Hi, makers of ceramic chucks, probe cards, fuel cells and co-fired ceramics keep asking us for a screen printer that takes big parts. They print thick-film paste, layer on layer, on flat parts up to 18 inches (457 mm) square and 3 mm thick. I want us to build them an enclosed machine, about 30 a year.

An operator standing in front lays the part in and takes it out by hand, 850 to 1,050 mm above the floor. The machine lines the part up with the screen and prints it, and you can watch it do so. Each layer must land within 20 µm of the last. Patterns sit up to 5 mm and 1° out of place on their screens, so it has to correct that. Squeegee force goes up to 400 N and speed up to 300 mm/s. Whatever carries the part while it is printed takes 15 kg, and 550 N with the squeegee. If the machine picks parts up itself, that's 3 kg. If a part travels inside, no trip over 3 s. Opening the machine takes no more than 60 N, must cut power to the axes, and nothing may drop on a hand. It will be CE marked.

Customers have 3.1 m by 1.8 m of floor for it, closed, and a 2.7 m ceiling, open. Keep it under 1,800 kg, and it must roll into place. They have 400 V three-phase at 16 A (stay within 3.5 kW), air at 6 bar, a 100 mm extraction duct for solvent, and VESA 100 monitors. We have our own welding, turning, sheet metal, milling, grinding, sawing and painting, and regular suppliers for castings, mouldings, forgings, extrusions, gears, circuit boards and catalogue motion parts.

## Design

**What the brief asks of the structure**

Three cases size the machine. In printing, 400 N presses down and drags sideways; I take half of it, 200 N, as drag. In setting, the raised screen hangs over somebody's hands. In between, the part moves and must come back to within microns.

**Where the part is loaded, seen and printed**

1. *Two stations, 1,000 mm apart.* Loading and camera alignment are on the left, printing on the right. In a single station the cameras would have to look in under the raised screen. They need 130 + 232 = 362 mm above the table, and the mesh rises only 299 above it. The lift would have to grow, and the cameras would swing in every cycle and lose their reference. A turntable with two 550 mm tables at the same spacing sweeps 2 × √(775² + 275²) = 1,645 mm. With hood tubes, door and handle that passes 1.8 m.

2. *Table face at 950 mm.* The bed lies at 730. Below it there is room for the lift drive, electrics and air gear.

**Carrying the part without losing its place**

3. *Shuttle.* A 750 W servo turns a 25 × 20 ball screw, and the saddle runs on two size 25 rails. At 500 mm/s the screw turns at 1,500 rpm; a 5 mm lead would need 6,000. Rated force is 0.9 × 2π × 2.4 / 0.020 = 680 N. About 90 kg, with a 15 kg load, at 2.5 m/s² needs 225 N, and spinning up the screw and rotor some 130 N more. A 1 µm magnetic scale beside the rail closes the loop.

4. *Alignment.* Four bought corner modules carry the table. Three are driven, each ±10 mm. Turning 1° moves a pivot 190 × tan 1° = 3.3 mm, so the worst correction is 8.3 mm.

5. *Table.* The top is 25 mm 6061, black anodised, with 144 vacuum holes of 2 mm. A 3 mm nest lies flush round the part with a 1 mm gap, so the squeegee lands and lifts on one level. The table reaches 90 mm further forward under that landing.

6. *Transfer.* The operator lays the part on a fixed tray. Four 25 mm suction pads grip its margin and carry it to the table. At 0.6 bar they hold 4 × 346 × 0.06 = 83 N against 29 N for 3 kg. The carriage runs at 400 mm/s, with its screw at 2,400 rpm; 500 mm/s would take 3,000, just under the screw's whirling speed of about 3,100. At 2.5 m/s² the 650 mm from tray to table take 1.5 + 0.3 = 1.8 s.

**Holding the screen level and peeling it off**

7. *Columns that move.* The print frame stands on four 40 mm hardened shafts, which slide in 154 mm long ball bushes in the bed. Fixed columns at the same places would rise through the side beams, where the print motor sits. While printing, each shaft stands 269 mm free between bush and beam. Under 200 N of drag it bends 50 × 269³ / (12 × 210,000 × 125,700) = 3 µm, or four times that if the beams let its top turn. A peelable shim on each column sets the screen parallel to the table.

8. *Lift.* One 750 W servo drives two 25 × 5 ball screws through belts, 24 to 48 teeth. It gives 0.9 × 2π × 2.4 / 0.0025 = 5,430 N for a frame of about 200 kg, or 1,960 N. Ball screws run back under load, so the motor has a spring-applied brake.

9. *Blades.* The squeegee has a 32 mm cylinder with a 12 mm tail rod. That gives 691 mm² × 0.55 = 380 N at 5.5 bar, and the head's weight adds some 40 N. Two 25 mm guide shafts take the drag off the cylinder. The squeegee rocks 1° either way to follow the part. The print screw, 16 × 10, gives 720 N and turns at 1,800 rpm at 300 mm/s.

10. *Peel-off.* Two 5 mm eccentrics lift the front of the screen up to 10 mm behind the squeegee. With 510 N on the front they need 510 × 0.005 = 2.6 N m. The 20:1 gear motor gives 20 × 0.64 × 0.85 = 10.9 N m. It has a spring-applied brake, because without power the screen's front could settle 10 mm.

**A cabinet that opens upward**

11. *Doors.* A side-hinged door 1,266 mm wide would swing that far into the aisle. These wrap over the roof and open 70° upward, reaching about 775 mm in front of the body. Two 600 N gas springs act 63 mm from the hinge when a door is shut: 76 N m against about 140 N m of door weight. A strap hangs within reach. On each door's outer spring a steel sleeve, open underneath so that it clips on over the rod, tips under the end of the spring's tube when the door is fully up, and holds it there until a hand pushes the sleeve straight.

12. *Stops.* A door switch takes the torque off the drives, sets the brakes of the lift and the peel-off and dumps the air. Spring-applied rod locks then hold both blades and the pick head. Vacuum and screen clamps are fed ahead of the dump valve, so they keep their grip. A piloted check valve keeps the air in the cylinder of the pins that raise a part off the table.

**Making thirty a year**

Nothing here pays for a mould or a casting pattern.
- Base and hood: S235 square tube, 80 × 3 and 50 × 3, sawn and welded.
- Skins, doors, panels: 1.5 mm DC01, laser-cut, folded where needed, powder coated.
- Bed: 20 mm S235 plate with bored seats. Its pads are milled on the finished welded frame, because welding pulls them out of level.
- Most moving plates and brackets: 6061, milled and anodised. The lift's base and yokes are S235, nickel plated.
- Peel links: phosphor bronze, running directly on steel.
- Bought: servos, screws, rails, bushes, cylinders, alignment modules, cameras, control gear.

**Cables and hoses**

Eight lines reach the saddle through an energy chain. Those to the print frame, bridge and transfer stand in free loops. Drives and fuses sit on a backplate behind the left front panel, air gear on a plate behind it.

**Assembly and service**

1. Weld the base, machine pillars and pads, fit castors, feet, control and air gear.
2. Fit the lift drive, lower the bed with its bushes onto its dowels, add the columns.
3. Lay rails, screw, saddle, alignment modules and table.
4. Set up the gantry with transfer and cameras.
5. Place the print frame with its screen holder, then the bridge and blades.
6. Fit the skins, lower the glazed hood, hang the doors, close the roof, wire and test.

Eight lift-off panels open the base and the back. One pin frees the squeegee for cleaning, and it keeps its angle.

**Check against the brief**

- Part 457 × 457 × 3: met, but the pads need four spots left unprinted, up to 26 mm in from two of its sides; customers have to be asked if their patterns allow it.
- Loading height 850 to 1,050: met, 950.
- Registration 20 µm: to be tested. One kelvin lengthens 1,000 mm of steel bed by 12 µm, so the machine must warm up and be checked against its cameras.
- Correction 5 mm and 1°: met, 8.3 of 10 mm.
- Squeegee 400 N: met on paper from about 5.5 bar, with 415 + 40 = 455 N at the full 6 bar; friction to be tested. At 5 bar it falls short.
- Print speed 300 mm/s: met by the drive, at 1,800 of its 3,000 rpm and with 720 N against 200 N.
- 15 kg and 550 N: worst where the squeegee lands, 342 mm in front of the table's middle. Each front corner module then takes 400 × (342 + 190) / 380 / 2 = 280 N, with 37 N of the part and about 100 N of the table; to be confirmed with their supplier.
- Picking 3 kg: met, 83 N of grip; the 54 N to spare resist 3 × 2.5 = 7.5 N sideways from a friction of 0.14.
- Trip under 3 s: met by the shuttle, 1.8 + 0.4 = 2.2 s. The transfer, with lifting and lowering, takes 0.5 + 1.8 + 0.5 = 2.8 s; it has to be timed, and its pick cylinder sped up if it is late.
- Door 60 N: estimated at 35 to 50 N, most at the first pull; to be tested.
- Power off, nothing drops: not met yet, and to be tested for CE. The eight panels have no switches, so the axes stay live behind an open one; each needs its own. The lift's brake acts through the belts, so a broken belt frees one screw and the other carries the frame off centre; each screw needs a spring-applied brake of its own, for at least 980 × 0.005 / 2π = 0.8 N m. The screws end 7 mm above the floor sheet, so longer ends, seats for the brakes under the sheet and their leads have to be worked out. The peel-off is held by its brake and the raised pins by their check valve; without them the screen's front could settle 10 mm and a raised part 15. If the air supply fails, the pads drop their part; they need a check valve and a vacuum reservoir, to be sized. If one gas spring loses its gas, the other gives an open door 600 × 0.174 = 104 N m against about 170. The sleeve takes the rest, 66 / 0.174 = 380 N, at the cost of releasing it by hand before closing.
- Floor 3.1 × 1.8 m: met, 2,781 × 1,586 with pendant, latches, handles and spigot.
- Ceiling 2.7 m: met, about 2,400 with doors up.
- Under 1,800 kg: met by estimate, 1,400 to 1,560.
- Rolling into place: not met yet on an uneven floor. On a level one each 600 kg castor carries up to about 420 kg. Where a dip leaves one castor hanging, two opposite ones can carry up to about 780 kg each, which is too much, so castors for at least 900 kg each, half of the 1,800 kg allowed, must be fitted. They have to be chosen with their supplier: if they are taller than the present 88 mm, the machine must stand higher on longer feet; its table may rise by up to 100 mm.
- 3.5 kW at 16 A: met by estimate, 8.5 A a phase, and 750 + 750 + 400 + 270 = 2,170 W before losses with shuttle, lift and transfer moving.
- Duct and VESA 100: met, a 100 mm spigot and holes 100 × 100 mm apart.
- Watching it work: met, a 1,030 × 715 mm window in each door.
- CE mark: open until the risk assessment, with solvent vapour, the safety circuit's performance level and the EMC tests are done.

One more weak spot: the acrylic panes can craze in solvent vapour and depend on the extraction. They have to be tried in the customers' solvents, and hard-coated if they craze.

The model below doesn't have the brakes on the lift's screws, the stronger castors, the panels' switches and the pads' check valve and reservoir yet. All must be in it before it is released.

design.py (build123d, millimetres) builds the pieces and their assembly, and ends with product, the parts list, where each made piece names the folder of its shop programs. Part 1 of 6:

FILE: design.py
"""Enclosed screen printer for 18-inch electronic parts: cabinet, shuttle, alignment stage, lift, print head, peel-off and transfer."""

import math
from collections import namedtuple
from functools import cache

from build123d import *


def both(half, middle=0):
    return (middle - half, middle + half)


def row(count, pitch, middle=0):
    return [middle + (k - (count - 1) / 2) * pitch for k in range(count)]


def grid(us, vs):
    return [(u, v) for u in us for v in vs]


def polar(radius, angles):
    return [(radius * math.cos(math.radians(a)), radius * math.sin(math.radians(a))) for a in angles]


# Cabinet
HALF_L, HALF_D = 1350, 725
BOTTOM_Z, WAIST_Z, ROOF_Z = 100, 715, 1900
SHEET, CAM_T, CHEEK_T, BRACKET_T, LUG_T = 1.5, 3, 4, 5, 12
SHEET_BREAK, FILLED_HOLE_D = 0.25, 30  # the cabinet's sheets are deburred before they are folded and coated; smaller holes take a screw, stud or bezel
SHOULDER = 16  # length of the shoulder screws that serve as pivots
TUBE, TUBE_WALL = 80, 3  # base frame
RAIL_Y, END_X = 665, 1290
SHIM_GAP = 2  # left between the welded frame and the folded sheets that span it, and shimmed at their screws
FRAME_Z = BOTTOM_Z + SHEET + SHIM_GAP
LOW_Z, TOP_Z = FRAME_Z + TUBE / 2, WAIST_Z - SHEET - TUBE / 2
FLOOR_Z = LOW_Z + TUBE / 2
BEARER_X = (-1100, -450, 260, 940)
BED_Z, BED_T, BED_SIZE, PAD_T = 730, 20, (2440, 1200), 12  # bed
PAD_STOCK = 3  # milled off the lift pillars once the lower frame is welded
BEARER_Z = BED_Z - BED_T - PAD_T - TUBE / 2
FOOT_X, CASTOR_X, FOOT_PLATE_T, CASTOR_PLATE_T = 1230, 1095, 20, 12
FOOT_Z, CASTOR_Z = (FRAME_Z - t for t in (FOOT_PLATE_T, CASTOR_PLATE_T))
WHEEL_D, WHEEL_W, CASTOR_TRAIL = 72, 40, 30
PANEL, PANEL_GAP = (1060, 460), 2
PANEL_X, PANEL_Z, HOOD_PANEL_Z = 620, 420, 1130
LATCH_X, LATCH_Z, SPINDLE_Z = 310, 152, 185  # from the middle of a panel
VENT_SLOT, VENT_SPOTS = (120, 2.5), grid(row(4, 136), row(8, 16, -70))
LEDGE_Z, LEDGE, SKIN_FOOT_L = 237, (1030, 40), 1288

# Hood and doors
POST_W = 80
HOOD_TUBE, HOOD_WALL = 50, 3  # hood frame
HOOD_X = HALF_L - SHEET - HOOD_TUBE / 2
HOOD_Y = (-640, HALF_D - SHEET - HOOD_TUBE / 2)
SILL_Z, HEADER_Z = WAIST_Z + HOOD_TUBE / 2, ROOF_Z - SHEET - HOOD_TUBE / 2
HINGE_Y, HINGE_Z, HINGE_X, DOOR_OPEN = -200, ROOF_Z + 7, 450, 70  # the doors wrap over the roof
DOOR_X, DOOR_W, DOOR_PROUD = 635, 1266, 45
DOOR_Z, DOOR_KNEES = WAIST_Z + 3, (865, 1755)
DOOR_PATH = [(HINGE_Y - 3, ROOF_Z), (-HALF_D, ROOF_Z), (-HALF_D - DOOR_PROUD, DOOR_KNEES[1]), (-HALF_D - DOOR_PROUD, DOOR_KNEES[0]), (-HALF_D, DOOR_Z), (-671, DOOR_Z)]
BUFFER, BUFFER_T, SEAL_T = 40, 5, 9  # the shut doors rest on a rubber pad, and squeeze their foam seals by a third
WINDOW_W, DOOR_WINDOW, END_WINDOW = 1030, (935, 1650), (790, 1745)
PANE_T, PANE_LAP, STUD_PITCH, STUD_HOLE = 5, 22, 330, 4
HANDLE_X, HANDLE_Z, HANDLE_RISE, HANDLE_D = 295, 792, 50, 28
BUTTON_X, BUTTON_Z = 1312, (1118, 1200)
TOWER_Y, TOWER_D, TOWER_BASE, LENS_H = -665, 50, 157, 42
MONITOR, MONITOR_AT = (560, 330), (-745, 230, 1578)
MONITOR_BEAM_Y, TOWER_LEAD_Y = 310, 600
DOOR_SWITCH_Z, DOOR_SWITCH_GAP = (900, 1050), 4  # one above the other, so that neither sees the other door's magnet
STRAP, STRAP_AT = (2, 25, 360), (-712, 1100)  # inside each door; it hangs to 1,750 when the door is up
PENDANT, PENDANT_AT, POT_MAGNET = (140, 240, 40), (-590, 1400), (32, 7)  # its magnets hold it on any wall, and its cable reaches both doors
SPIGOT, SPIGOT_AT = (100, 2, 50), (-600, 1650)  # diameter, wall and length; for a 100 duct that draws the solvent off
SPIGOT_SLOTS = [(5.5, 90), (16.5, 84), (27.5, 72), (38.5, 46)]  # from its middle, and length: no finger passes
SPRING_FOOT, SPRING_HEAD = (-677.5, 1550), (-365, 1840)
BOSS_L = 100
DOOR_RAIL = (40, 20)  # the tube that carries a door's hinges and spring lugs
SPRING_X = (BOSS_L / 2, HALF_L - SHEET - BOSS_L)  # the faces that the eyes bear on
SPRING_SHUT = math.dist(SPRING_FOOT, SPRING_HEAD)
SPRING_OPEN = (Vector(0, SPRING_HEAD[0] - HINGE_Y, SPRING_HEAD[1] - HINGE_Z).rotate(Axis.X, -DOOR_OPEN) + Vector(0, HINGE_Y - SPRING_FOOT[0], HINGE_Z - SPRING_FOOT[1])).length
SPRING_LEAN = math.degrees(math.atan2(SPRING_HEAD[0] - SPRING_FOOT[0], SPRING_HEAD[1] - SPRING_FOOT[1]))

# Bought motion parts, by their catalogue sizes
Motor = namedtuple("Motor", "flange pilot pcd bolt shaft_d shaft_l length torque")
MOTOR_200, MOTOR_400 = Motor(60, 50, 70, 5, 14, 30, 85, 0.64), Motor(60, 50, 70, 5, 14, 30, 110, 1.27)
MOTOR_750, MOTOR_750_BRAKE = Motor(80, 70, 90, 6, 19, 40, 140, 2.4), Motor(80, 70, 90, 6, 19, 40, 180, 2.4)
MOTOR_FLANGE_T = 8
Guide = namedtuple("Guide", "w h seat block holes")  # block: length, width, height over the rail's foot
GUIDE_25, GUIDE_20 = Guide(23, 22, 13, (84, 48, 40), (35, 35)), Guide(20, 17.5, 9, (78, 44, 30), (36, 32))
RAIL_PITCH, RAIL_END = 60, 20
Support = namedtuple("Support", "w high centre shoulder fixed_l float_l holes seat journal float_d journal_l end_d end_l")
BK20, BK12 = Support(88, 60, 34, 50, 35, 26, (19, 70), 41.5, 20, 20, 53, 17, 30), Support(60, 43, 25, 32.5, 25, 20, (13, 46), 27, 12, 10, 39, 10, 15)
Nut = namedtuple("Nut", "screw_d lead d length flange_d flats flange_t spots")
NUT_2520 = Nut(25, 20, 47, 55, 74, 49, 12, grid(both(26), both(15)))
NUT_1610 = Nut(16, 10, 28, 47, 48, 40, 10, grid(both(13.4), both(13.4)))
NUT_2505 = Nut(25, 5, 40, 41, 62, 48, 10, grid(both(18), both(18)))
Kit = namedtuple("Kit", "motor support nut foot wall coupling housing housing_holes buffer")  # one screw axis; housing: length, width, top
SHUTTLE_KIT = Kit(MOTOR_750, BK20, NUT_2520, 12, 12, (50, 52), (50, 90, 76), (30, 72), (48, 30))
SLIDE_KIT = Kit(MOTOR_400, BK12, NUT_1610, 10, 10, (32, 32), (40, 54, 60), (24, 42), (28, 20))
KIT_GAP, HOUSING_CLEAR, BRACKET_STEP = 2, 10, 4
FLANGE_SIDE, FLANGE_PILOT, FLANGE_PCD = 68, 57, 70  # FK20 and FF20
BUMPER_D, BUMPER_H = 20, 55
TRIP = 4  # past the end of the working stroke a limit switch trips; the drive brakes in what is left of the overrun
DOWEL_D, DOWEL_L, LEAD_IN = 6, 16, 0.5
DOWEL_SLOT = (9, DOWEL_D + 0.02)  # length and width; the second dowel of a pair only holds the line
PORT, PORT_INSET, ELBOW = (5, 4), 3, (20, 0, 9)  # a cylinder's port: thread and length, and how far inside the chamber; the mouth of its speed controller
ROD_LOCK = (48, 36, 45)


def nut_reach(kit):
    """From the middle of the nut housing to the fixed support, with the nut on its buffer."""
    return kit.housing[0] / 2 + kit.nut.flange_t + kit.buffer[1]


def thread_length(kit, travel):
    return travel + kit.nut.flange_t + kit.nut.length + 2 * kit.buffer[1]


# Shuttle, alignment stage and table
PRINT_X, SHUTTLE_STROKE, SHUTTLE_OVERRUN = 600, 1000, 15
SHUTTLE_RANGE = (-SHUTTLE_STROKE - SHUTTLE_OVERRUN, SHUTTLE_OVERRUN)
SHUTTLE_RAIL_Y, SHUTTLE_RAIL_HOLES, SHUTTLE_BLOCK_X, BEARER_L, SHUTTLE_NUT_X = 200, 25, 150, 390, -200
SHUTTLE_SUPPORT_X = PRINT_X + SHUTTLE_NUT_X + SHUTTLE_RANGE[0] - nut_reach(SHUTTLE_KIT)
SHUTTLE_THREAD = thread_length(SHUTTLE_KIT, SHUTTLE_STROKE + 2 * SHUTTLE_OVERRUN)
CHAIN, CHAIN_ROOM, CHAIN_R, CHAIN_Y = (62, 35), (50, 25), 75, -420  # the energy chain's section, outside and inside, and its bend
CHAIN_X, CHAIN_END_L, TROUGH_X, CHAIN_BRACKET_T = (330, PRINT_X + 230), 60, (260, 950), 3  # where its fixed and its moving end open
CHAIN_Z = (BED_Z + SHEET, BED_Z + SHEET + 2 * CHAIN_R)
SADDLE, SADDLE_T = 520, 20
SADDLE_Z = BED_Z + SHUTTLE_KIT.housing[2]
STAGE_Z, STAGE_PIVOT, STAGE_TRAVEL, STAGE_CROSS, STAGE_LEAD = SADDLE_Z + SADDLE_T, 190, 10, 12, 2
STAGE_AXIS_Z, STAGE_MOTOR_X, STAGE_H = 32, 105, 84
TABLE, TABLE_Z, TABLE_T, TABLE_BASE_T = 550, 950, 25, 15
APRON, NEST_GAP = 90, 1  # the table reaches forward under the squeegee's landing; from the part to the nest round it
NEST_SCREW_SPOTS = grid(both(252), both(130)) + grid(both(130), (-340, 252))
VACUUM_ROW, SEAL_HALF = row(12, 40), 243
EJECTOR_SPOTS, EJECTOR_STROKE, SPIDER_Z = grid(both(80), both(80)), 15, 848
SHIM_T = 0.5  # a thicker or thinner shim sets the ejector pins flush with the table
PIVOT_SPOTS, PIVOT_SEAT = [(x + dx, y) for x, y in grid(both(STAGE_PIVOT), both(STAGE_PIVOT)) for dx in both(20)], 7
PART, PART_T, LOCATOR_D, LOCATOR_STUD, EJECTOR_D = 457, 3, 6, (4, 6), 8
LOCATOR_SPOTS = [(-PART / 2 - 3, -120), (-PART / 2 - 3, 120), (0, PART / 2 + 3)]
VACUUM_PORT = (0, 120)
SCALE_Y, SCALE_FOOT_Y, SCALE_SLOT_L = -250, -16, 9
SCALE_SCREW_SPOTS = grid(row(5, 270), [SCALE_FOOT_Y])

# Lift and print frame
LIFT_RANGE = (-31, 269)  # the mesh meets a 3 mm part at -27 and the bare table at -30, where the limit switch trips
LIFT_SWITCH_REACH = 4
COLUMN_X, COLUMN_Y, COLUMN_D, COLUMN_SEAT, BUSH_D = 570, 510, 40, 5, 60
COLUMN_SHIM_T, SHAFT_CHAMFER = 1, 1  # each column's shim is peeled until the screen is parallel to the table
COLUMN_SPOTS, LIFT_SCREW_SPOTS = grid(both(COLUMN_X, PRINT_X), both(COLUMN_Y)), grid(both(COLUMN_X, PRINT_X), [0])
LIFT_BASE_Z, LIFT_BASE_T, YOKE_T, LIFT_MOTOR_Y, LIFT_MOTOR_Z = 275, 15, 25, 150, 242  # lift drive
YOKE_Z = LIFT_BASE_Z + BUMPER_H - LIFT_RANGE[0]
LIFT_SCREW_Z, PILLAR_SPOTS, LIFT_SENSOR_SPOT = LIFT_BASE_Z + 22, grid(BEARER_X[2:], (-90, 150)), (PRINT_X - COLUMN_X, -108)
BASE_RIB, BASE_RIB_Y = (1200, 16, 50), 53  # they keep the screws' supports square under the print frame's weight
BELT_PITCH, BELT_W, BELT_Z, PULLEY_TEETH = 5, 15, (222, 202), (48, 24)
IDLER_AT, IDLER_SLOT_Y = (175, -15), (-25, 35)  # each belt has its own idler; without it the belt is 40 slack, and lifts over the flanges
BEAM_Z, BEAM_T, BEAM_TOP, CROSS_TOP = 1165, 25, 1320, 1250
BEAM_X, BEAM_Y, CROSS_T, WEB_T = (445, 615), (-580, 640), 20, 15  # x from the middle of the print station
DECK_Z = BEAM_Z + BEAM_T

# Print stroke and head
PRINT_STROKE, PRINT_RAIL_HOLES, PRINT_SCREW_X, SLIDE_OVERRUN = 650, 14, 555, 10
PRINT_RANGE = (SLIDE_OVERRUN - PRINT_STROKE, SLIDE_OVERRUN)
PRINT_SUPPORT_Y, PRINT_THREAD = PRINT_STROKE / 2 + nut_reach(SLIDE_KIT), thread_length(SLIDE_KIT, PRINT_STROKE)
HEAD_Y = PRINT_STROKE / 2 - SLIDE_OVERRUN
RAIL_OFFSET, RISER_H, RISER_SHOULDER, BLOCK_PITCH = 70, 30, (5, 4), 82
CARRIAGE_HALF = (BLOCK_PITCH + GUIDE_20.block[0]) / 2
BRIDGE_Z, BRIDGE_T, RIB_Y, RIB_T = DECK_Z + SLIDE_KIT.housing[2], 20, 72, 12
BLADE_Y, BLADE_STROKE, BLADE_L, BLADE_TILT = 40, 50, 500, 30
ROCK = 1  # the squeegee's ends swing 4.4, so that they clear the screen's frame however it stands
SQUEEGEE_RAISED, FLOOD_RAISED, FLOOD_STROKE = 46, 48, 47.5  # over the mesh: the rod locks hold both there, and the screen's frame slides out under them
SQUEEGEE_STROKE, SQUEEGEE_TRAVEL = 60, 56  # its cylinder, and where its depth stop stands: set at 55 degrees to the screen, it still presses across a gap of 5
TILT_SET, TILT_LOCK_R = 40, 20  # the squeegee can lean this far either way, and is locked at this radius
CYLINDER, CYLINDER_PLATE, CYLINDER_CAPS, SQUEEGEE_CYLINDER = (112, 48), 14, (14, 16), 45
GUIDE_X, GUIDE_D, GUIDE_L, GUIDE_SEAT, CLEVIS_TOP = 70, 25, 200, 4, 12  # two shafts take the squeegee's drag, up to 60 N m, off its cylinder
GUIDE_BUSH_D, GUIDE_BUSH_L, GUIDE_FLANGE, GUIDE_PCD = 40, 112, (50, 8), 51  # LMK25L
HEAD_Z, CLEVIS_Z = (BRIDGE_Z - stroke - 40 - CYLINDER_PLATE for stroke in (BLADE_STROKE, SQUEEGEE_STROKE))  # where the flood hanger and the clevis hang
SQUEEGEE, SQUEEGEE_REACH, SQUEEGEE_SEAT, JAW_Y, FLOOD_T = (9, 30), 72, 1, 9, 2  # the clamp squeezes the squeegee by 1
ROCKER_PIN_Z, ROCKER_PIN_D, ROCKER_PIN_L, HOSE_X = CLEVIS_Z - 26, 8, 30, 130
DEPTH_STOP = [(12, 0), (12, 8), (17, 8), (18, 9), (18, 24), (17, 25)]  # radius and height of its corners

# Screen holder and peel-off
SCREEN, SCREEN_TUBE, SCREEN_WALL, MESH_Z, MESH_T = 900, 40, 2, 980, 0.2
TILT_Z = MESH_Z + MESH_T + SQUEEGEE_RAISED + SQUEEGEE_REACH * math.cos(math.radians(BLADE_TILT)) + (SQUEEGEE_SEAT + SQUEEGEE[0]) * math.sin(math.radians(BLADE_TILT))
CLAMP_X, CLAMP_Y, STOP_X, PUSHER_Y = 440, 250, 433, 330
SCREEN_PLAY, RAIL_MOUTH = 1, (5, 20)  # the pushers take this play up against the left rail; the lead-in at the rails' ends
HOLDER_X, HOLDER_Y, HOLDER_Z = (425, 480), 500, (MESH_Z - 10, MESH_Z + 67)
PEEL_Y, PEEL_PIN_Z, PEEL_SHAFT_Z, PEEL_THROW, PEEL_RATIO = 450, MESH_Z + 25, 1125, 5, 20
PEEL_SHAFT_D, ECCENTRIC_D, HANGER_X, HANGER_T = 16, 34, 509, 20
PIVOT_D, SHAFT_BUSH_D, CROSS_PIN_D = 10, 22, 5
PIVOT_BEARING, PIVOT_COLLAR, PIVOT_POCKET, PIVOT_LIP_D = (15, 32, 9), (19, 6), 14, 26  # 6002
PIVOT_SEAT_D = PIVOT_BEARING[0] + 0.01  # k5
PIVOT_SPRING_L = 3  # fitted; it presses the holder through both bearings against the left hanger, so that it has no end float

# Gantry
GANTRY_X, GANTRY_T, GANTRY_FACE_Y, GANTRY_BEAM_Z, GANTRY_LEG_Y = (-1200, -170), 20, 96, (1185, 1325), (300, 440)
TRANSFER_X, TRANSFER_ENDS, TRANSFER_Z, TRANSFER_RAIL_HOLES = -890, (-1080, -280), 1290, 17
TRANSFER_NUT_X = 28
TRANSFER_SUPPORT_X, TRANSFER_THREAD = TRANSFER_ENDS[0] + TRANSFER_NUT_X - nut_reach(SLIDE_KIT), thread_length(SLIDE_KIT, TRANSFER_ENDS[1] - TRANSFER_ENDS[0])
PICK_STROKE, PICK_Z, PAD_SPOTS = 100, 1150, grid(both(215), both(110))  # the pads grip the part's margin, beside the print
PAD_STROKE, PAD_REACH, PAD_PORT, HUB_D = 22, 2, (16, 0, -10), 30  # unsprung, the lips reach this far under the tray's face
CAMERA_SPOTS, CAMERA_HEIGHT, CAMERA_ROD_Y, CAMERA_ROD_Z, CAMERA_ROD_D = [(-570, -170), (-230, 170)], 130, 215, (1165, 1205), 16
LENS_D = 30
TRAY_X, TRAY, TRAY_T = -1050, 490, 8
STUD_D, STUD_L, RELIEF_D, RELIEF_W = 10, 16, 7.8, 3  # the foot of a tray post
TRAY_POST_SPOTS = grid(both(130, TRAY_X), both(200))

# Control gear
GROMMET_D, GROMMET_SPOTS = 60, [(-1000, 490), (170, CHAIN_Y), (1050, 540)]  # to the gantry and hood, the shuttle, and the print frame
LEAD_HOLE_D, LEAD_HOLE_Z, LANE, BEND = 26, 32, 10, 3.2  # lanes of a bundle; bend radius in diameters
PLUG_D = 100  # the holes in the floor through which the lift pulleys go on
FAN_SPOTS = [(-780, 0), (-170, 0)]
PLATE_X, PLATE_Y, PLATE_W, PLATE_T, DIN_Z, DRIVE_Z = -640, 300, 1080, 2, 365, 150
PLATE_H = BEARER_Z - TUBE / 2 - FLOOR_Z - SHEET - SHIM_GAP
DRIVE_X, COMPUTER_X, DIN_X, DIN_L = row(8, 85, -170), 340, -95, 860
DIN_UNITS = {  # width, height, depth, and where they stand on the rail
    "Breaker": (54, 82, 78, [-492]), "Mains filter": (70, 110, 95, [-425]), "Contactor": (45, 78, 90, [-362, -312]), "Safety relay": (23, 100, 115, [-270, -242]),
    "Power supply": (82, 124, 118, [-165]), "Motion controller": (130, 100, 90, [-35]), "Terminal strip": (120, 50, 50, [110]), "Drive fuses": (144, 82, 70, [250]),
}
DRIVE_DEPTH, COMPUTER_DEPTH, PLUG_L, PLUG_PITCH = {"Small drive": 135, "Large drive": 170}, 70, 12, 46
BOARD, BOARD_T, BOARD_AT, BOARD_HOLES = (160, 100), 1.6, (450, 355), grid(both(74), both(44))
BOARD_PLUGS = {"supply": (-58, -40), "controller": (-5, -38), "brake": (55, -40), "valves": (-30, 40), "tower": (35, 40)}
HOOK_EARTH, WALL_EARTHS, PLATE_EARTHS = (430, -203), [(-190, 830), (1050, 830), (-300, 830)], [(-520, 140), (-520, 70), (352, DIN_Z)]
FLOOR_EARTHS = [(-70, -575), (1050, -575), (190, 585), (-1220, 500), (-1220, -430), (1200, 430), (300, 612), (-1220, -360), (-1220, 570)]  # to the six panels, the hood, the backplate and the mains
EARTH_LUG_T, EARTH_BARREL = 0.8, (8, 0, 12)
INLETS = {"Main switch": (22.4, (1200, 600)), "Mains gland": (25.4, (1200, 260)), "Air inlet": (16.4, (1200, 340)), "Pendant gland": (16.4, (-1200, 560))}

CUT = Mode.SUBTRACT
WAY = {"+X": (1, 0, 0), "-X": (-1, 0, 0), "+Y": (0, 1, 0), "-Y": (0, -1, 0), "+Z": (0, 0, 1), "-Z": (0, 0, -1)}
PITCH = {3: 0.5, 4: 0.7, 5: 0.8, 6: 1, 8: 1.25, 10: 1.5, 12: 1.75, 20: 2.5}
CLEARANCE = {3: 3.4, 4: 4.5, 5: 5.5, 6: 6.6, 8: 9, 10: 11, 12: 13.5}
COUNTERBORE = {3: 6.5, 4: 8, 5: 10, 6: 11, 8: 15, 10: 18, 12: 20}
CAP_HEAD = {3: 5.5, 4: 7, 5: 8.5, 6: 10, 8: 13, 10: 16, 12: 18}
BUTTON_HEAD = {3: (5.7, 1.65), 4: (7.6, 2.2), 5: (9.5, 2.75), 6: (10.5, 3.3), 8: (14, 4.4)}
SUNK_HEAD, SUNK_BELOW = 2.24, 0.1  # across, in diameters; under the face
SOCKET = {3: 2.5, 4: 3, 5: 4, 6: 5, 8: 6, 10: 8, 12: 10}
SHOULDER_THREAD = {8: (6, 11), 10: (8, 13)}  # ISO 7379: thread and its length
CAP, BUTTON, SUNK = "ISO4762", "ISO7380", "ISO10642"  # cap screws are of class 12.9; all screws of the mechanism and the doors go in with thread locker
Screws = namedtuple("Screws", "kind d length seats through into nut grip", defaults=(None, 0))  # in a thin wall: the rivet nut, and its depth under the head
Dowels = namedtuple("Dowels", "seats host locates proud paired", defaults=(DOWEL_L / 2, False))  # paired: each second one stands in a slot of the piece that it locates, which points at the first
RIVET_HOLE, RIVET_SINK = {4: 6, 5: 7, 6: 9}, 0.5
RIVET_NUTS = {  # thread, and the wall that it grips
    "Sheet rivet nut": (4, PLATE_T), "Small rivet nut": (4, HOOD_WALL), "Small long rivet nut": (4, HOOD_WALL + SHEET),
    "Roof rivet nut": (5, HOOD_WALL), "Large rivet nut": (6, TUBE_WALL), "Large long rivet nut": (6, TUBE_WALL + SHEET),
}
AT = {}  # where the copies of each piece stand
SCREWS = {}  # each set of screws: what it passes through and what it screws into
DOWELS = []  # each set of dowels: what it is pressed into and what it locates
THREADS = {}  # the threads of each piece, in its own coordinates
SINKS = {}  # the mouths of its countersunk holes, with their depths
LEAD_INS = {}  # and the mouths of its bored seats


def point(axis, level, spot):
    """The point at that level along an axis; a spot gives the other two coordinates, in x, y, z order."""
    return (*spot[: "XYZ".index(axis)], level, *spot["XYZ".index(axis) :])


def seats(way, level, spots, on=(Location(),)):
    """Places on a face that looks that way, with z out of the face, on each of the places in `on`."""
    return [at * Plane(point(way[1], level, s), z_dir=WAY[way]).location for at in on for s in spots]


def on_each(name, *places):
    return [at * place for at in AT[name] for place in places]


def heading(at, way=(0, 0, 1)):
    return (at * Pos(*way)).position - at.position


def face_plane(axis, level):
    return {"X": Plane.YZ.offset(level), "Y": Plane.XZ.offset(-level), "Z": Plane.XY.offset(level)}[axis]


def push(sketch, axis, span, mode):
    extrude(sketch, amount=abs(span[1] - span[0]), dir=WAY["+" + axis], mode=mode)


def block(x, y, z, mode=Mode.ADD):
    """A box between the limits given along each axis."""
    with Locations((min(x), min(y), min(z))):
        Box(*(abs(b - a) for a, b in (x, y, z)), align=Align.MIN, mode=mode)


def rod(d, axis, span, spots=((0, 0),), mode=Mode.ADD):
    """Cylinders along an axis."""
    with Locations(*seats("+" + axis, sum(span) / 2, spots)):
        Cylinder(d / 2, abs(span[1] - span[0]), mode=mode)


def bore(d, axis, span, spots=((0, 0),)):
    rod(d, axis, span, spots, CUT)


def pad(size, radius, axis, span, spots=((0, 0),), mode=Mode.ADD):
    """Rectangles with round corners, or slots, extruded along an axis."""
    with BuildSketch(face_plane(axis, min(span))) as outline:
        with Locations(*spots):
            if 2 * radius < min(size):
                RectangleRounded(*size, radius)
            else:
                SlotOverall(max(size), min(size), rotation=90 * (size[1] > size[0]))
    push(outline.sketch, axis, span, mode)


def prism(corners, axis, span, mode=Mode.ADD):
    """An outline extruded along an axis; a third number at a corner is its radius."""
    with BuildSketch(face_plane(axis, min(span))) as outline:
        Polygon(*(c[:2] for c in corners), align=None)
        for u, v, radius in (c for c in corners if len(c) == 3):
            fillet(outline.vertices().sort_by_distance((u, v, 0))[0], radius)
    push(outline.sketch, axis, span, mode)


def beside(path, t):
    """The path shifted by t to its left."""
    ways = [(Vector(*b) - Vector(*a)).normalized() for a, b in zip(path, path[1:])]
    normals = [Vector(-w.Y, w.X) for w in ways]
    mitres = [normals[0], *((a + b) / (1 + a.dot(b)) for a, b in zip(normals, normals[1:])), normals[-1]]
    return [(u + t * m.X, v + t * m.Y) for (u, v), m in zip(path, mitres)]


def folded(path, axis, span, t=SHEET):
    """Bent sheet: the path is its outer face and turns left at each bend; the inner radius is one thickness."""
    inner = beside(path, t)
    outside = [path[0], *((*c, 2 * t) for c in path[1:-1]), path[-1]]
    inside = [inner[0], *((*c, t) for c in inner[1:-1]), inner[-1]]
    prism(outside + inside[::-1], axis, span)


def break_edges(p, select=Select.ALL):
    """Chamfers the cut edges of a sheet on both sides."""
    def is_cut(face):
        sides = [edge.length for edge in face.edges()]
        return 2 * face.area < SHEET * sum(sides) and any(math.isclose(side, SHEET, abs_tol=0.001) for side in sides)

    cut, rolled = ({edge for face in p.faces() if is_cut(face) == kind for edge in face.edges()} for kind in (True, False))
    chamfer([edge for edge in p.edges(select) if edge in cut and edge in rolled and not (edge.is_closed and 2 * edge.radius < FILLED_HOLE_D)], SHEET_BREAK)


def leaf(feature, *sizes):
    """Adds a flat or folded stretch of sheet, with its edges broken."""
    with BuildPart() as p:
        feature(*sizes)
        break_edges(p)
    add(p.part)


def turned(profile, axis="Z"):
    """A solid of revolution from (radius, level) corners."""
    plane = Plane((0, 0, 0), x_dir=(0, 1, 0), z_dir=(0, 0, -1)) if axis == "X" else Plane.XZ
    with BuildSketch(plane) as half:
        Polygon(*profile, align=None)
    revolve(half.sketch, Axis.X if axis == "X" else Axis.Z)


def hexagon(across, span, mode=Mode.ADD):
    prism(polar(across / math.sqrt(3), range(0, 360, 60)), "Z", span, mode)


def square_tube(size, wall, axis, length):
    pad(size, 2 * wall, axis, both(length / 2))
    pad([s - 2 * wall for s in size], wall, axis, both(length / 2), mode=CUT)


def drill(d, at, top, depth):
    """Holes at those seats, from `top` above each down to `depth` below it."""
    with Locations(*(a * Pos(0, 0, top) for a in at)):
        Cylinder(d / 2, top + depth, align=(Align.CENTER, Align.CENTER, Align.MAX), mode=CUT)


def funnel(d, at, depth):
    """Countersinks holes of that diameter at 90 degrees."""
    with Locations(*at):
        Cone(d / 2, d / 2 + depth, depth, align=(Align.CENTER, Align.CENTER, Align.MAX), mode=CUT)


def countersink(name, d, at, depth):
    funnel(d, at, depth)
    SINKS.setdefault(name, {}).update({tuple(mouth.position): depth for mouth in at})


def socket(name, d, at, depth):
    """Bored seats, each with a lead-in."""
    drill(d, at, 0, depth)
    funnel(d, at, LEAD_IN)
    LEAD_INS.setdefault(name, []).extend((d, tuple(mouth.position), tuple(heading(mouth))) for mouth in at)


def metal_under(p, seat):
    """How far under that seat the piece begins and ends."""
    down = -heading(seat)
    hits = sorted((hit - seat.position).dot(down) for hit, _ in p.part.find_intersection_points(Axis(seat.position, down)))
    return [round(h, 3) for h in hits if h > -0.01][:2]


def thread(name, at, d, start, end, pitch=None, male=False):
    ends = [[round(v, 3) for v in (at * Pos(0, 0, -depth)).position] for depth in (start, end)]
    THREADS.setdefault(name, []).append({"male": male, "d": d, "pitch": pitch or PITCH[d], "from": ends[0], "to": ends[1]})


def tap(p, name, at, d, length, pitch=None):
    """Tapped holes for screws that reach `length` below those seats: blind with their pilot, or through where little is left."""
    pitch, holes = pitch or PITCH[d], {}
    for seat in at:
        start, far = metal_under(p, seat)
        blind = far > length + 5 * pitch + 0.3 * d + 1.5
        holes.setdefault((blind, length + 2 * pitch if blind else far), []).append(seat)
        thread(name, seat, d, start, length + 2 * pitch if blind else far, pitch)
    for (blind, depth), alike in holes.items():
        drill(d, alike, 0, depth + 0.5 * (not blind))
        if blind:
            drill(round(d - pitch + 0.01, 1), alike, 0, depth + 3 * pitch)


def reaches(box, seat, length):
    """Whether the shank of a screw on that seat meets the box."""
    a, b = (seat * Pos(0, 0, -0.1)).position, (seat * Pos(0, 0, -length)).position
    return all(min(u, v) < high and max(u, v) > low for u, v, low, high in zip(a, b, box.min, box.max))


def screw_holes(p, name):
    """Every clearance hole, counterbore and tapped hole that the screws ask of this piece, wherever its copies stand."""
    box, done = p.part.bounding_box(), set()
    for screws in SCREWS.values():
        if name in (*screws.through, screws.into):
            local = [at.inverse() * seat for at in AT[name] for seat in screws.seats]
            mine = {tuple(round(v, 2) for v in s.position): s for s in local if reaches(box, s, screws.length)}
            fresh = [seat for key, seat in mine.items() if key not in done]
            done |= set(mine)
            if fresh and screws.nut:
                drill(RIVET_HOLE[screws.d], fresh, -screws.grip, screws.grip + RIVET_NUTS[screws.nut][1] + 0.5)
                countersink(name, RIVET_HOLE[screws.d], [seat * Pos(0, 0, -screws.grip) for seat in fresh], RIVET_SINK)
            elif fresh and name == screws.into:
                tap(p, name, fresh, screws.d, screws.length)
            if fresh and name != screws.into:
                drill(CLEARANCE[screws.d], fresh, 0, screws.length)
                if screws.kind == SUNK:
                    countersink(name, CLEARANCE[screws.d], [seat * Pos(0, 0, SUNK_BELOW) for seat in fresh], (SUNK_HEAD * screws.d - CLEARANCE[screws.d]) / 2 + SUNK_BELOW)
                else:
                    drill(COUNTERBORE[screws.d], fresh, 60, 0)


def dowel_holes(p, name):
    """The reamed holes and milled slots that the dowels ask of this piece: 2 deeper than the pin, or through where little is left."""
    box, holes = p.part.bounding_box(), {}
    for dowels in DOWELS:
        for piece, turn, depth, paired in ((dowels.host, Location(), DOWEL_L - dowels.proud, False), (dowels.locates, Rot(180, 0, 0), dowels.proud, dowels.paired)):
            local = [(at.inverse() * seat * turn, paired and k % 2) for at in AT[name] for k, seat in enumerate(dowels.seats) if piece == name]
            holes |= {tuple(round(v, 2) for v in s.position): (s, depth, slotted) for s, slotted in local if reaches(box, s, depth)}
    for seat, depth, slotted in holes.values():
        far = metal_under(p, seat)[1]
        if slotted:
            with BuildSketch(Plane(seat)) as slot:
                SlotOverall(*DOWEL_SLOT)
            extrude(slot.sketch, amount=-(depth + 2 if far > depth + 3 else far), mode=CUT)
        else:
            drill(DOWEL_D, [seat], 0, depth + 2 if far > depth + 7 else far)


def ports(way, face, room):
    """A cylinder's two ports on that side, low and high, with x toward the hoses."""
    return [Plane((0, face, z), x_dir=(1, 0, 0), z_dir=WAY[way]).location for z in (room[0] + PORT_INSET, room[1] - PORT_INSET)]


def chamber(stroke):
    """Where the bore of a 32 cylinder begins and ends."""
    return CYLINDER_CAPS[0], stroke + 40 - CYLINDER_CAPS[1]


def axis_height(kit):
    return kit.foot + kit.support.centre


def motor_face(kit):
    return kit.support.journal_l + kit.support.end_l + KIT_GAP + kit.motor.shaft_l


def diagonal(pcd):
    return polar(pcd / 2, (45, 135, 225, 315))


def place_kit(name, kit, frames, threads, nuts, hosts, carriers):
    """Places a screw axis. A frame lies on the mounting face, at the fixed support's inner side, with x toward the motor.
    Dowels locate the motor bracket; the floating support and the nut housing find the screw's line before they are tightened."""
    h, s = axis_height(kit), kit.support
    AT[f"{name} motor bracket"] = AT[f"{name} fixed support"] = frames
    AT[f"{name} fixed bearing"] = [f * Pos(0, 0, h) for f in frames]
    AT[f"{name} lock nut"] = [f * Pos(s.fixed_l + 1, 0, h) for f in frames]
    AT[f"{name} coupling"] = [f * Pos(s.journal_l + s.end_l + KIT_GAP / 2, 0, h) for f in frames]
    AT[f"{name} motor"] = AT[f"{name} rotor"] = [f * Pos(motor_face(kit), 0, h) for f in frames]
    AT[f"{name} support riser"] = AT[f"{name} floating support"] = [f * Pos(-length, 0, 0) * HALF_TURN for f, length in zip(frames, threads)]
    AT[f"{name} floating bearing"] = on_each(f"{name} floating support", Pos(0, 0, h))
    AT[f"{name} buffer"] = [end * Pos(0, 0, h) for ends in zip(frames, AT[f"{name} floating support"]) for end in ends]
    AT[f"{name} nut housing"] = [f * Pos(-back, 0, 0) for f, back in zip(frames, nuts)]
    small, bolt = kit.motor.bolt, 8 if kit is SHUTTLE_KIT else 5
    long, short = {8: (70, 20), 5: (50, 16)}[bolt]
    for axis, frame, far, housing, host, carrier in zip(hosts, frames, AT[f"{name} floating support"], AT[f"{name} nut housing"], hosts.values(), carriers):
        AT[f"{axis} ball screw"], AT[f"{axis} ball nut"] = [frame * Pos(0, 0, h)], [housing * Pos(kit.housing[0] / 2, 0, h)]
        supports = seats("+Z", kit.foot + s.seat, grid(both(s.holes[0] / 2, s.fixed_l / 2), both(s.holes[1] / 2)), [frame]) + seats("+Z", kit.foot + s.seat, grid([s.float_l / 2], both(s.holes[1] / 2)), [far])
        SCREWS[f"{axis} support screw"] = Screws(CAP, bolt, long, supports, [f"{name} {part}" for part in ("fixed support", "floating support", "motor bracket", "support riser")], host)
        SCREWS[f"{axis} bracket screw"] = Screws(CAP, bolt, short, seats("+Z", kit.foot - BRACKET_STEP, grid([motor_face(kit) - kit.wall - 14], both(s.holes[1] / 2)), [frame]), [f"{name} motor bracket"], host)
        DOWELS.append(Dowels(seats("+Z", 0, grid((motor_face(kit) - kit.wall - 14, s.fixed_l / 2), [0]), [frame]), host, f"{name} motor bracket", DOWEL_D, paired=True))
        SCREWS[f"{axis} nut screw"] = Screws(CAP, small, {6: 25, 5: 20}[small], seats("+X", kit.nut.flange_t, kit.nut.spots, AT[f"{axis} ball nut"]), [f"{axis} ball nut"], f"{name} nut housing")
        top, length, piece = carrier
        SCREWS[f"{axis} housing screw"] = Screws(CAP, bolt, length, seats("+Z", kit.housing[2] + top, grid(*(both(v / 2) for v in kit.housing_holes)), [housing]), [piece], f"{name} nut housing")
    SCREWS[f"{name} motor screw"] = Screws(CAP, small, {6: 20, 5: 16}[small], seats("+X", MOTOR_FLANGE_T, diagonal(kit.motor.pcd), AT[f"{name} motor"]), [f"{name} motor"], f"{name} motor bracket")


def earth_holes(name):
    """The holes for the earth studs in that sheet, from those of its first copy."""
    own = EARTH_SEATS.get(name, [])
    if own:
        drill(STUD_HOLE, [AT[name][0].inverse() * seat for seat in own[: len(own) // len(AT[name])]], 0, PLATE_T)


def rail_seats(name, guide, holes):
    return seats("+Z", guide.seat, grid(row(holes, RAIL_PITCH), [0]), AT[name])


def block_seats(name, guide, grip):
    return seats("+Z", guide.block[2] + grip, grid(*(both(v / 2) for v in guide.holes)), AT[name])


# Base
HALF_TURN = Rot(0, 0, 180)
FACING = (Location(), HALF_TURN)
CORNERS = grid((-1, 1), (-1, 1))
AT["Low rail"] = [turn * Pos(0, -RAIL_Y, LOW_Z) for turn in FACING]
AT["Low end rail"] = [turn * Pos(-END_X, 0, LOW_Z) for turn in FACING]
AT["Cross rail"] = [Pos(x, 0, LOW_Z) for x in BEARER_X]
AT["Foot plate"] = [Pos(sx * FOOT_X, sy * RAIL_Y, FOOT_Z) for sx, sy in CORNERS]
AT["Floor"] = [Pos(0, 0, FLOOR_Z)]
AT["Leg"] = [Pos(x, y, (LOW_Z + TOP_Z) / 2) for x, y in grid((-END_X, 0, END_X), both(RAIL_Y))]
AT["Top rail"] = [turn * Pos(0, -RAIL_Y, TOP_Z) for turn in FACING]
AT["Top end rail"] = [Pos(x, 0, TOP_Z) for x in both(END_X)]
AT["Bed bearer"] = [Pos(x, 0, BEARER_Z) for x in BEARER_X]
AT["Bed pad"] = [Pos(x, 0, BED_Z - BED_T - PAD_T) for x in BEARER_X]
AT["Bed"] = [Pos(0, 0, BED_Z)]
AT["Foot"] = AT["Foot pad"] = [Pos(sx * FOOT_X, sy * RAIL_Y, 0) for sx, sy in CORNERS]
AT["Foot nut"] = on_each("Foot", Pos(0, 0, FOOT_Z - 18))
AT["Castor plate"] = AT["Castor fork"] = [Pos(sx * CASTOR_X, sy * RAIL_Y, CASTOR_Z) for sx, sy in CORNERS]
AT["Castor wheel"] = on_each("Castor fork", Pos(-CASTOR_TRAIL, 0, -52))
AT["Front skin"] = [Pos(0, -HALF_D, 0)]
AT["Rear skin"] = [HALF_TURN * Pos(0, -HALF_D, 0)]
AT["Skin ledge"], AT["Skin foot"] = ([at * Pos(x, 0, z) for at in AT["Front skin"] + AT["Rear skin"] for x in both(half)] for half, z in ((700, WAIST_Z), (SKIN_FOOT_L / 2, BOTTOM_Z)))
AT["End skin"] = [Rot(0, 0, angle) * Pos(0, -HALF_L, 0) for angle in (-90, 90)]
AT["Rear wall"] = [HALF_TURN * Pos(0, -HALF_D, 0)]
AT["Panel"] = AT["Panel hook"] = [
    *(at * Pos(x, 0, PANEL_Z) for at in AT["Front skin"] + AT["Rear skin"] for x in both(PANEL_X)),
    *on_each("End skin", Pos(0, 0, PANEL_Z)),
]
AT["Hood panel"] = AT["Hood panel hook"] = on_each("Rear wall", *(Pos(x, 0, HOOD_PANEL_Z) for x in both(PANEL_X)))
AT["Panel ledge"], AT["Hood panel ledge"] = (on_each(name, *(Pos(0, SHEET, z) for z in both(LEDGE_Z))) for name in ("Panel", "Hood panel"))
AT["Latch"] = [at * Pos(x, 0, SPINDLE_Z) for at in AT["Panel"] + AT["Hood panel"] for x in both(LATCH_X)]
AT["Latch cam"] = on_each("Latch", Pos(0, 2 * SHEET, 0))
SCREWS["Bed screw"] = Screws(CAP, 10, 20, seats("+Z", BED_Z - 10.5, grid(BEARER_X, (-480, -110, 110, 480))), ["Bed"], "Bed pad")
SCREWS["Castor screw"] = Screws(CAP, 8, 14, seats("-Z", -4, grid(both(38), both(28)), AT["Castor fork"]), ["Castor fork"], "Castor plate")
SCREWS["Skin screw"] = Screws(BUTTON, 6, 16, seats("-Z", BOTTOM_Z, grid(row(4, SKIN_FOOT_L / 2), both(680))), ["Skin foot", "Frame shim"], "Low rail", "Large rivet nut", SHEET + SHIM_GAP)
SCREWS["End skin screw"] = Screws(BUTTON, 6, 16, seats("-Z", BOTTOM_Z, grid(both(1305), both(450))), ["End skin", "Frame shim"], "Low end rail", "Large rivet nut", SHEET + SHIM_GAP)
SCREWS["Latch screw"] = Screws(BUTTON, 5, 8, seats("+Y", SHEET, [(0, -68)], AT["Latch"]), ["Panel", "Hood panel"], "Latch")
SCREWS["Cam screw"] = Screws(BUTTON, 6, 10, seats("+Y", 2 * SHEET + CAM_T, [(0, 0)], AT["Latch"]), ["Latch cam"], "Latch")
DOWELS.append(Dowels(seats("+Z", BED_Z - BED_T, grid(BEARER_X[::3], [-300])), "Bed pad", "Bed"))

# Hood
POST_L = HEADER_Z - SILL_Z - HOOD_TUBE
AT["End sill"] = [Pos(x, sum(HOOD_Y) / 2, SILL_Z) for x in both(HOOD_X)]
AT["Front sill"], AT["Rear sill"] = ([Pos(0, y, SILL_Z)] for y in HOOD_Y)
AT["Hood post"] = [Pos(x, y, (SILL_Z + HEADER_Z) / 2) for x, y in grid(both(HOOD_X), HOOD_Y)]
AT["Centre post"] = [Pos(0, HOOD_Y[0], (SILL_Z + HEADER_Z - HOOD_TUBE) / 2)]
AT["End header"] = [Pos(x, 0, HEADER_Z) for x in both(HOOD_X)]
AT["Hinge beam"] = [Pos(0, HINGE_Y + 30, HEADER_Z)]
AT["Roof beam"] = [Pos(0, y, HEADER_Z) for y in (MONITOR_BEAM_Y, HOOD_Y[1])]
AT["Rafter"] = [Pos(0, (HOOD_Y[0] + HINGE_Y + 30) / 2, HEADER_Z - HOOD_TUBE)]
AT["Spring boss"] = [Pos(x, *SPRING_FOOT) for x in (-SPRING_X[1] - BOSS_L / 2, 0, SPRING_X[1] + BOSS_L / 2)]
AT["Left wall"], AT["Right wall"] = [Pos(-HALF_L, 0, 0)], [Pos(HALF_L, 0, 0)]
AT["Roof"] = [Pos(0, 0, ROOF_Z)]
AT["Door seal"] = [Pos(x, HOOD_Y[0] - HOOD_TUBE / 2, DOOR_Z - 2) for x in both(DOOR_X)]
AT["Start button"] = AT["Start bezel"] = seats("-Y", -HALF_D, grid(both(BUTTON_X), BUTTON_Z))
AT["Button nut"] = on_each("Start bezel", Pos(0, 0, -SHEET - 6))
AT["Stop button"] = AT["Stop bezel"] = seats("+X", HALF_L, [(-575, BUTTON_Z[1])]) + seats("+Y", HALF_D, [(0, BUTTON_Z[1])])
AT["Button nut"] += on_each("Stop bezel", Pos(0, 0, -SHEET - 6))
AT["Tower base"] = [Pos(-HOOD_X, TOWER_Y, ROOF_Z)]
AT["Green lamp"], AT["Amber lamp"], AT["Red lamp"] = (on_each("Tower base", Pos(0, 0, TOWER_BASE + k * LENS_H)) for k in range(3))
AT["Monitor"] = AT["Monitor screen"] = [Pos(*MONITOR_AT)]
AT["Monitor bracket"] = on_each("Monitor", Pos(0, 40, 0))
AT["Header grommet"] = seats("-Z", HEADER_Z - HOOD_TUBE / 2, [(-HOOD_X, TOWER_LEAD_Y)]) + seats("+Z", HEADER_Z + HOOD_TUBE / 2, [(-HOOD_X, TOWER_Y)])
AT["Door switch"] = [Pos(x, HOOD_Y[0] - HOOD_TUBE / 2, z) for x, z in zip(both(12), DOOR_SWITCH_Z)]
MAGNET_SEATS = seats("-Z", 0, grid([0], both(70)))
AT["Pendant"] = AT["Pendant screen"] = AT["Pendant stop"] = [Plane((HALF_L + POT_MAGNET[1], *PENDANT_AT), x_dir=(0, 1, 0), z_dir=(1, 0, 0)).location]
AT["Pendant magnet"] = on_each("Pendant", *MAGNET_SEATS)
AT["Extraction spigot"] = seats("-Y", 0, [SPIGOT_AT], AT["Rear wall"])
HOOD_SEAT = WAIST_Z + HOOD_WALL
SCREWS["Sill screw"] = Screws(CAP, 6, 16, seats("+Z", HOOD_SEAT, grid(row(4, 700), (-645, 690))), ["Front sill", "Rear sill", "Skin ledge"], "Top rail", "Large rivet nut", HOOD_WALL + SHEET)
SCREWS["End sill screw"] = Screws(CAP, 6, 16, seats("+Z", HOOD_SEAT, grid(both(1314), both(450))), ["End sill", "End skin"], "Top end rail", "Large rivet nut", HOOD_WALL + SHEET)
SCREWS["Tower screw"] = Screws(BUTTON, 4, 16, seats("+Z", 4, grid([0], both(19)), AT["Tower base"]), ["Tower base", "Left wall"], "End header", "Small long rivet nut", 4)
SCREWS["Monitor screw"] = Screws(CAP, 4, 12, seats("+Y", BRACKET_T, grid(both(50), both(50)), AT["Monitor bracket"]), ["Monitor bracket"], "Monitor")  # VESA 100
SCREWS["Monitor bracket screw"] = Screws(CAP, 6, 16, seats("-Z", HEADER_Z - HOOD_TUBE / 2 - BRACKET_T, grid(both(50, MONITOR_AT[0]), [MONITOR_BEAM_Y])), ["Monitor bracket"], "Roof beam", "Large rivet nut", BRACKET_T)
SCREWS["Door switch screw"] = Screws(CAP, 4, 30, seats("-Y", -20, grid([0], both(36)), AT["Door switch"]), ["Door switch"], "Centre post", "Small rivet nut", 20)

# Doors
AT["Door skin"] = [Pos(x, 0, 0) for x in both(DOOR_X)]
AT["Door cheek"] = on_each("Door skin", *(Pos(x, 0, 0) for x in both((DOOR_W - CHEEK_T) / 2)))
AT["Door rail"] = on_each("Door skin", Pos(0, HINGE_Y - 30, ROOF_Z - SHEET - 10))
SPRING_FACES = [(-SPRING_X[1], "+X"), (-SPRING_X[0], "-X"), (SPRING_X[0], "+X"), (SPRING_X[1], "-X")]
AT["Spring lug"] = [Pos(x - LUG_T / 2 * WAY[way][0], *SPRING_HEAD) for x, way in SPRING_FACES]
AT["Gas spring rod"] = AT["Gas spring tube"] = [Pos(x + SHOULDER / 2 * WAY[way][0], *SPRING_FOOT) * Rot(-SPRING_LEAN, 0, 0) for x, way in SPRING_FACES]
AT["Door stay"] = AT["Gas spring rod"][::3]  # on the outer spring of each door
AT["Spring foot pin"], AT["Spring head pin"] = ([seats(way, x, [eye])[0] for x, way in SPRING_FACES] for eye in (SPRING_FOOT, SPRING_HEAD))
AT["Hinge leaf"] = AT["Door leaf"] = on_each("Door skin", *(Pos(x, HINGE_Y, HINGE_Z) for x in both(HINGE_X)))
AT["Door pane"] = on_each("Door skin", Pos(0, -HALF_D - DOOR_PROUD + SHEET, sum(DOOR_WINDOW) / 2))
AT["End pane"] = [at * Pos(0, SHEET, sum(END_WINDOW) / 2) for at in AT["End skin"]]
PANE_EDGE = {name: (window[1] - window[0] + PANE_LAP) / 2 for name, window in (("Door pane", DOOR_WINDOW), ("End pane", END_WINDOW))}
AT["Pane retainer"] = [at for name, edge in PANE_EDGE.items() for at in on_each(name, *(Pos(0, PANE_T, z) for z in both(edge)))]
STUD_SPOTS = grid(row(4, STUD_PITCH), [0])
AT["Pane stud"] = seats("+Y", -PANE_T - SHEET, STUD_SPOTS, AT["Pane retainer"])
AT["Pane nut"] = seats("+Y", SHEET, STUD_SPOTS, AT["Pane retainer"])
DOOR_SLOPE = math.atan2(DOOR_PROUD, DOOR_KNEES[0] - DOOR_Z)
AT["Handle bar"] = on_each("Door skin", Pos(0, -HALF_D - (HANDLE_Z - DOOR_Z) * math.tan(DOOR_SLOPE), HANDLE_Z) * Rot(90 + math.degrees(DOOR_SLOPE), 0, 0))
AT["Handle end"] = on_each("Handle bar", *(turn * Pos(-HANDLE_X, 0, 0) for turn in FACING))
AT["Door buffer"] = on_each("Rafter", Pos(0, -200, HOOD_TUBE / 2))
SCREWS["Roof front screw"] = Screws(BUTTON, 5, 12, seats("+Z", ROOF_Z, grid(row(4, 800), [HINGE_Y + 30])), ["Roof"], "Hinge beam", "Roof rivet nut", SHEET)
SCREWS["Roof screw"] = Screws(BUTTON, 5, 12, seats("+Z", ROOF_Z, grid(row(4, 800), (MONITOR_BEAM_Y, HOOD_Y[1]))), ["Roof"], "Roof beam", "Roof rivet nut", SHEET)
AT["Door magnet"] = [Pos(x, HOOD_Y[0] - HOOD_TUBE / 2 - 25 - DOOR_SWITCH_GAP - 12.5, z) for x, z in zip(both(DOOR_X - DOOR_W / 2 + CHEEK_T + 6.5), DOOR_SWITCH_Z)]
AT["Strap pin"] = [seats(way, x, [STRAP_AT])[0] for way, x in zip(("+X", "-X"), both(DOOR_X + DOOR_W / 2 - CHEEK_T))]
AT["Pull strap"] = [Pos(x, *STRAP_AT) for x in both(DOOR_X + DOOR_W / 2 - CHEEK_T - 1.5)]
SCREWS["Hinge screw"] = Screws(CAP, 6, 20, seats("+Z", -2, grid(both(18), [25]), AT["Hinge leaf"]), ["Hinge leaf"], "Hinge beam", "Large rivet nut", 5 + SHEET)
SCREWS["Door leaf screw"] = Screws(CAP, 6, 20, seats("+Z", -2, grid(both(18), [-25]), AT["Door leaf"]), ["Door leaf", "Door skin"], "Door rail", "Large long rivet nut", 5)
SCREWS["Handle screw"] = Screws(BUTTON, 8, 12, seats("-Z", -SHEET, [(0, 0)], AT["Handle end"]), ["Door skin"], "Handle end")
SCREWS["Door magnet screw"] = Screws(CAP, 4, 12, [s for at, way in zip(AT["Door magnet"], ("-X", "+X")) for s in seats(way, 1.5 * WAY[way][0], grid([0], both(36)), [at])], ["Door magnet"], "Door cheek")

# Shuttle
STATION = Pos(PRINT_X, 0, 0)
SHUTTLE_MID = PRINT_X - SHUTTLE_STROKE / 2
AT["Shuttle rail"] = [Pos(SHUTTLE_MID, y, BED_Z) for y in both(SHUTTLE_RAIL_Y)]
AT["Shuttle block"] = [Pos(x, y, BED_Z) for y in both(SHUTTLE_RAIL_Y) for x in both(SHUTTLE_BLOCK_X, PRINT_X)]
AT["Saddle bearer"] = [Pos(PRINT_X, y, BED_Z + GUIDE_25.block[2]) for y in both(SHUTTLE_RAIL_Y)]
AT["Saddle"] = [Pos(PRINT_X, 0, SADDLE_Z)]
SHUTTLE_FRAME = Pos(SHUTTLE_SUPPORT_X, 0, BED_Z) * HALF_TURN
place_kit("Shuttle", SHUTTLE_KIT, [SHUTTLE_FRAME], [SHUTTLE_THREAD], [PRINT_X + SHUTTLE_NUT_X - SHUTTLE_SUPPORT_X], {"Shuttle": "Bed"}, [(9, 20, "Saddle")])
AT["Linear scale"] = [Pos(SHUTTLE_MID, SCALE_Y, BED_Z)]
AT["Read head"] = [Pos(PRINT_X, SCALE_Y, BED_Z)]
AT["Chain trough"] = [Pos(0, CHAIN_Y, BED_Z)]
AT["Chain end"] = [Pos(x, CHAIN_Y, z) for x, z in zip(CHAIN_X, CHAIN_Z)]
AT["Chain bracket"] = [Pos(CHAIN_X[1] - CHAIN_END_L / 2, -SADDLE / 2, SADDLE_Z)]

SHUTTLE_SWITCHES = [Pos(x, 38, BED_Z) * Rot(0, 0, 90) for x in both((SHUTTLE_STROKE + SHUTTLE_KIT.housing[0]) / 2 + TRIP, SHUTTLE_MID + SHUTTLE_NUT_X)]
SCREWS["Shuttle rail screw"] = Screws(CAP, 6, 25, rail_seats("Shuttle rail", GUIDE_25, SHUTTLE_RAIL_HOLES), ["Shuttle rail"], "Bed")
SCREWS["Saddle screw"] = Screws(CAP, 6, 55, block_seats("Shuttle block", GUIDE_25, 49), ["Saddle", "Saddle bearer"], "Shuttle block")
SCREWS["Scale screw"] = Screws(CAP, 4, 12, seats("+Z", 4, SCALE_SCREW_SPOTS, AT["Linear scale"]), ["Linear scale"], "Bed")
SCREWS["Read head screw"] = Screws(CAP, 4, 16, seats("-Y", -SHUTTLE_RAIL_Y - 32, grid(both(25, PRINT_X), [BED_Z + 54])), ["Read head"], "Saddle bearer")
CHAIN_SEATS = seats("+Z", 4, grid([10 - CHAIN_END_L], both(15)), AT["Chain end"])
SCREWS["Trough screw"] = Screws(BUTTON, 5, 12, CHAIN_SEATS[:2] + seats("+Z", SHEET, [(TROUGH_X[1] - 15, 0)], AT["Chain trough"]), ["Chain end", "Chain trough"], "Bed")
SCREWS["Chain screw"] = Screws(BUTTON, 5, 8, CHAIN_SEATS[2:], ["Chain end"], "Chain bracket")
SCREWS["Chain bracket screw"] = Screws(CAP, 6, 16, seats("-Y", -CHAIN_BRACKET_T, grid(both(20), [SADDLE_T / 2]), AT["Chain bracket"]), ["Chain bracket"], "Saddle")
# The front rail is pressed against a row of pins, and the rear one follows the saddle
DOWELS.append(Dowels(seats("+Z", 0, grid(row(5, 330), [(GUIDE_25.w + DOWEL_D) / 2]), AT["Shuttle rail"][:1]), "Bed", None, 4))

# Alignment stage: U and V push along x, W along y, and the fourth corner follows
STAGE_CORNERS = [Pos(PRINT_X, 0, STAGE_Z) * Rot(0, 0, angle) * Pos(-STAGE_PIVOT, -STAGE_PIVOT, 0) for angle in (0, 180, 90, 270)]
AT["Stage base"] = AT["Stage slider"] = AT["Stage cross slide"] = AT["Stage pivot"] = STAGE_CORNERS
AT["Stage ball screw"] = [at * Pos(0, 0, STAGE_AXIS_Z) for at in STAGE_CORNERS[:3]]
AT["Stage coupling"] = on_each("Stage ball screw", Pos(STAGE_MOTOR_X - MOTOR_200.shaft_l - KIT_GAP / 2, 0, 0))
AT["Stage motor"] = AT["Stage rotor"] = on_each("Stage ball screw", Pos(STAGE_MOTOR_X, 0, 0))
AT["Table base"] = AT["Ejector cylinder"] = AT["Ejector rod"] = [Pos(PRINT_X, 0, STAGE_Z + STAGE_H)]
AT["Table top"] = AT["Table seal"] = [Pos(PRINT_X, 0, TABLE_Z - TABLE_T)]
AT["Ejector spider"] = AT["Ejector shim"] = [Pos(PRINT_X, 0, SPIDER_Z)]
AT["Ejector seal"] = seats("+Z", 1, EJECTOR_SPOTS, AT["Table top"])
AT["Pivot seal"] = seats("+Z", PIVOT_SEAT, PIVOT_SPOTS, AT["Table base"])
AT["Ejector pin"] = seats("+Z", 0, EJECTOR_SPOTS, AT["Ejector spider"])
AT["Nest"] = [Pos(PRINT_X, 0, TABLE_Z)]
AT["Vacuum fitting"] = seats("-Z", 0, [VACUUM_PORT], AT["Table base"])
AT["Substrate"] = [Pos(PRINT_X, 0, TABLE_Z)]
SCREWS["Stage screw"] = Screws(CAP, 6, 20, seats("+Z", 10, grid((-53, 78), both(40)), STAGE_CORNERS), ["Stage base"], "Saddle")
SCREWS["Stage motor screw"] = Screws(CAP, 5, 16, seats("+X", MOTOR_FLANGE_T, diagonal(MOTOR_200.pcd), AT["Stage motor"]), ["Stage motor"], "Stage base")
SCREWS["Pivot screw"] = Screws(CAP, 6, 16, seats("+Z", 1, [(0, 0)], AT["Pivot seal"]), ["Pivot seal", "Table base"], "Stage pivot")
SCREWS["Table screw"] = Screws(CAP, 6, 30, seats("+Z", TABLE_T - 7, [s for s in grid(row(3, 262), row(3, 262)) if s != (0, 0)], AT["Table top"]), ["Table top"], "Table base")
SCREWS["Ejector cylinder screw"] = Screws(CAP, 5, 40, seats("-Z", -33, [(-14, -14), (14, 14)], AT["Ejector cylinder"]), ["Ejector cylinder"], "Table base")
SCREWS["Ejector spider screw"] = Screws(CAP, 6, 16, seats("-Z", -8, [(0, 0)], AT["Ejector spider"]), ["Ejector spider", "Ejector shim"], "Ejector rod")
SCREWS["Ejector pin screw"] = Screws(CAP, 4, 16, seats("-Z", -8, EJECTOR_SPOTS, AT["Ejector spider"]), ["Ejector spider"], "Ejector pin")
SCREWS["Nest screw"] = Screws(SUNK, 4, 10, seats("+Z", PART_T - SUNK_BELOW, NEST_SCREW_SPOTS, AT["Nest"]), ["Nest"], "Table top")
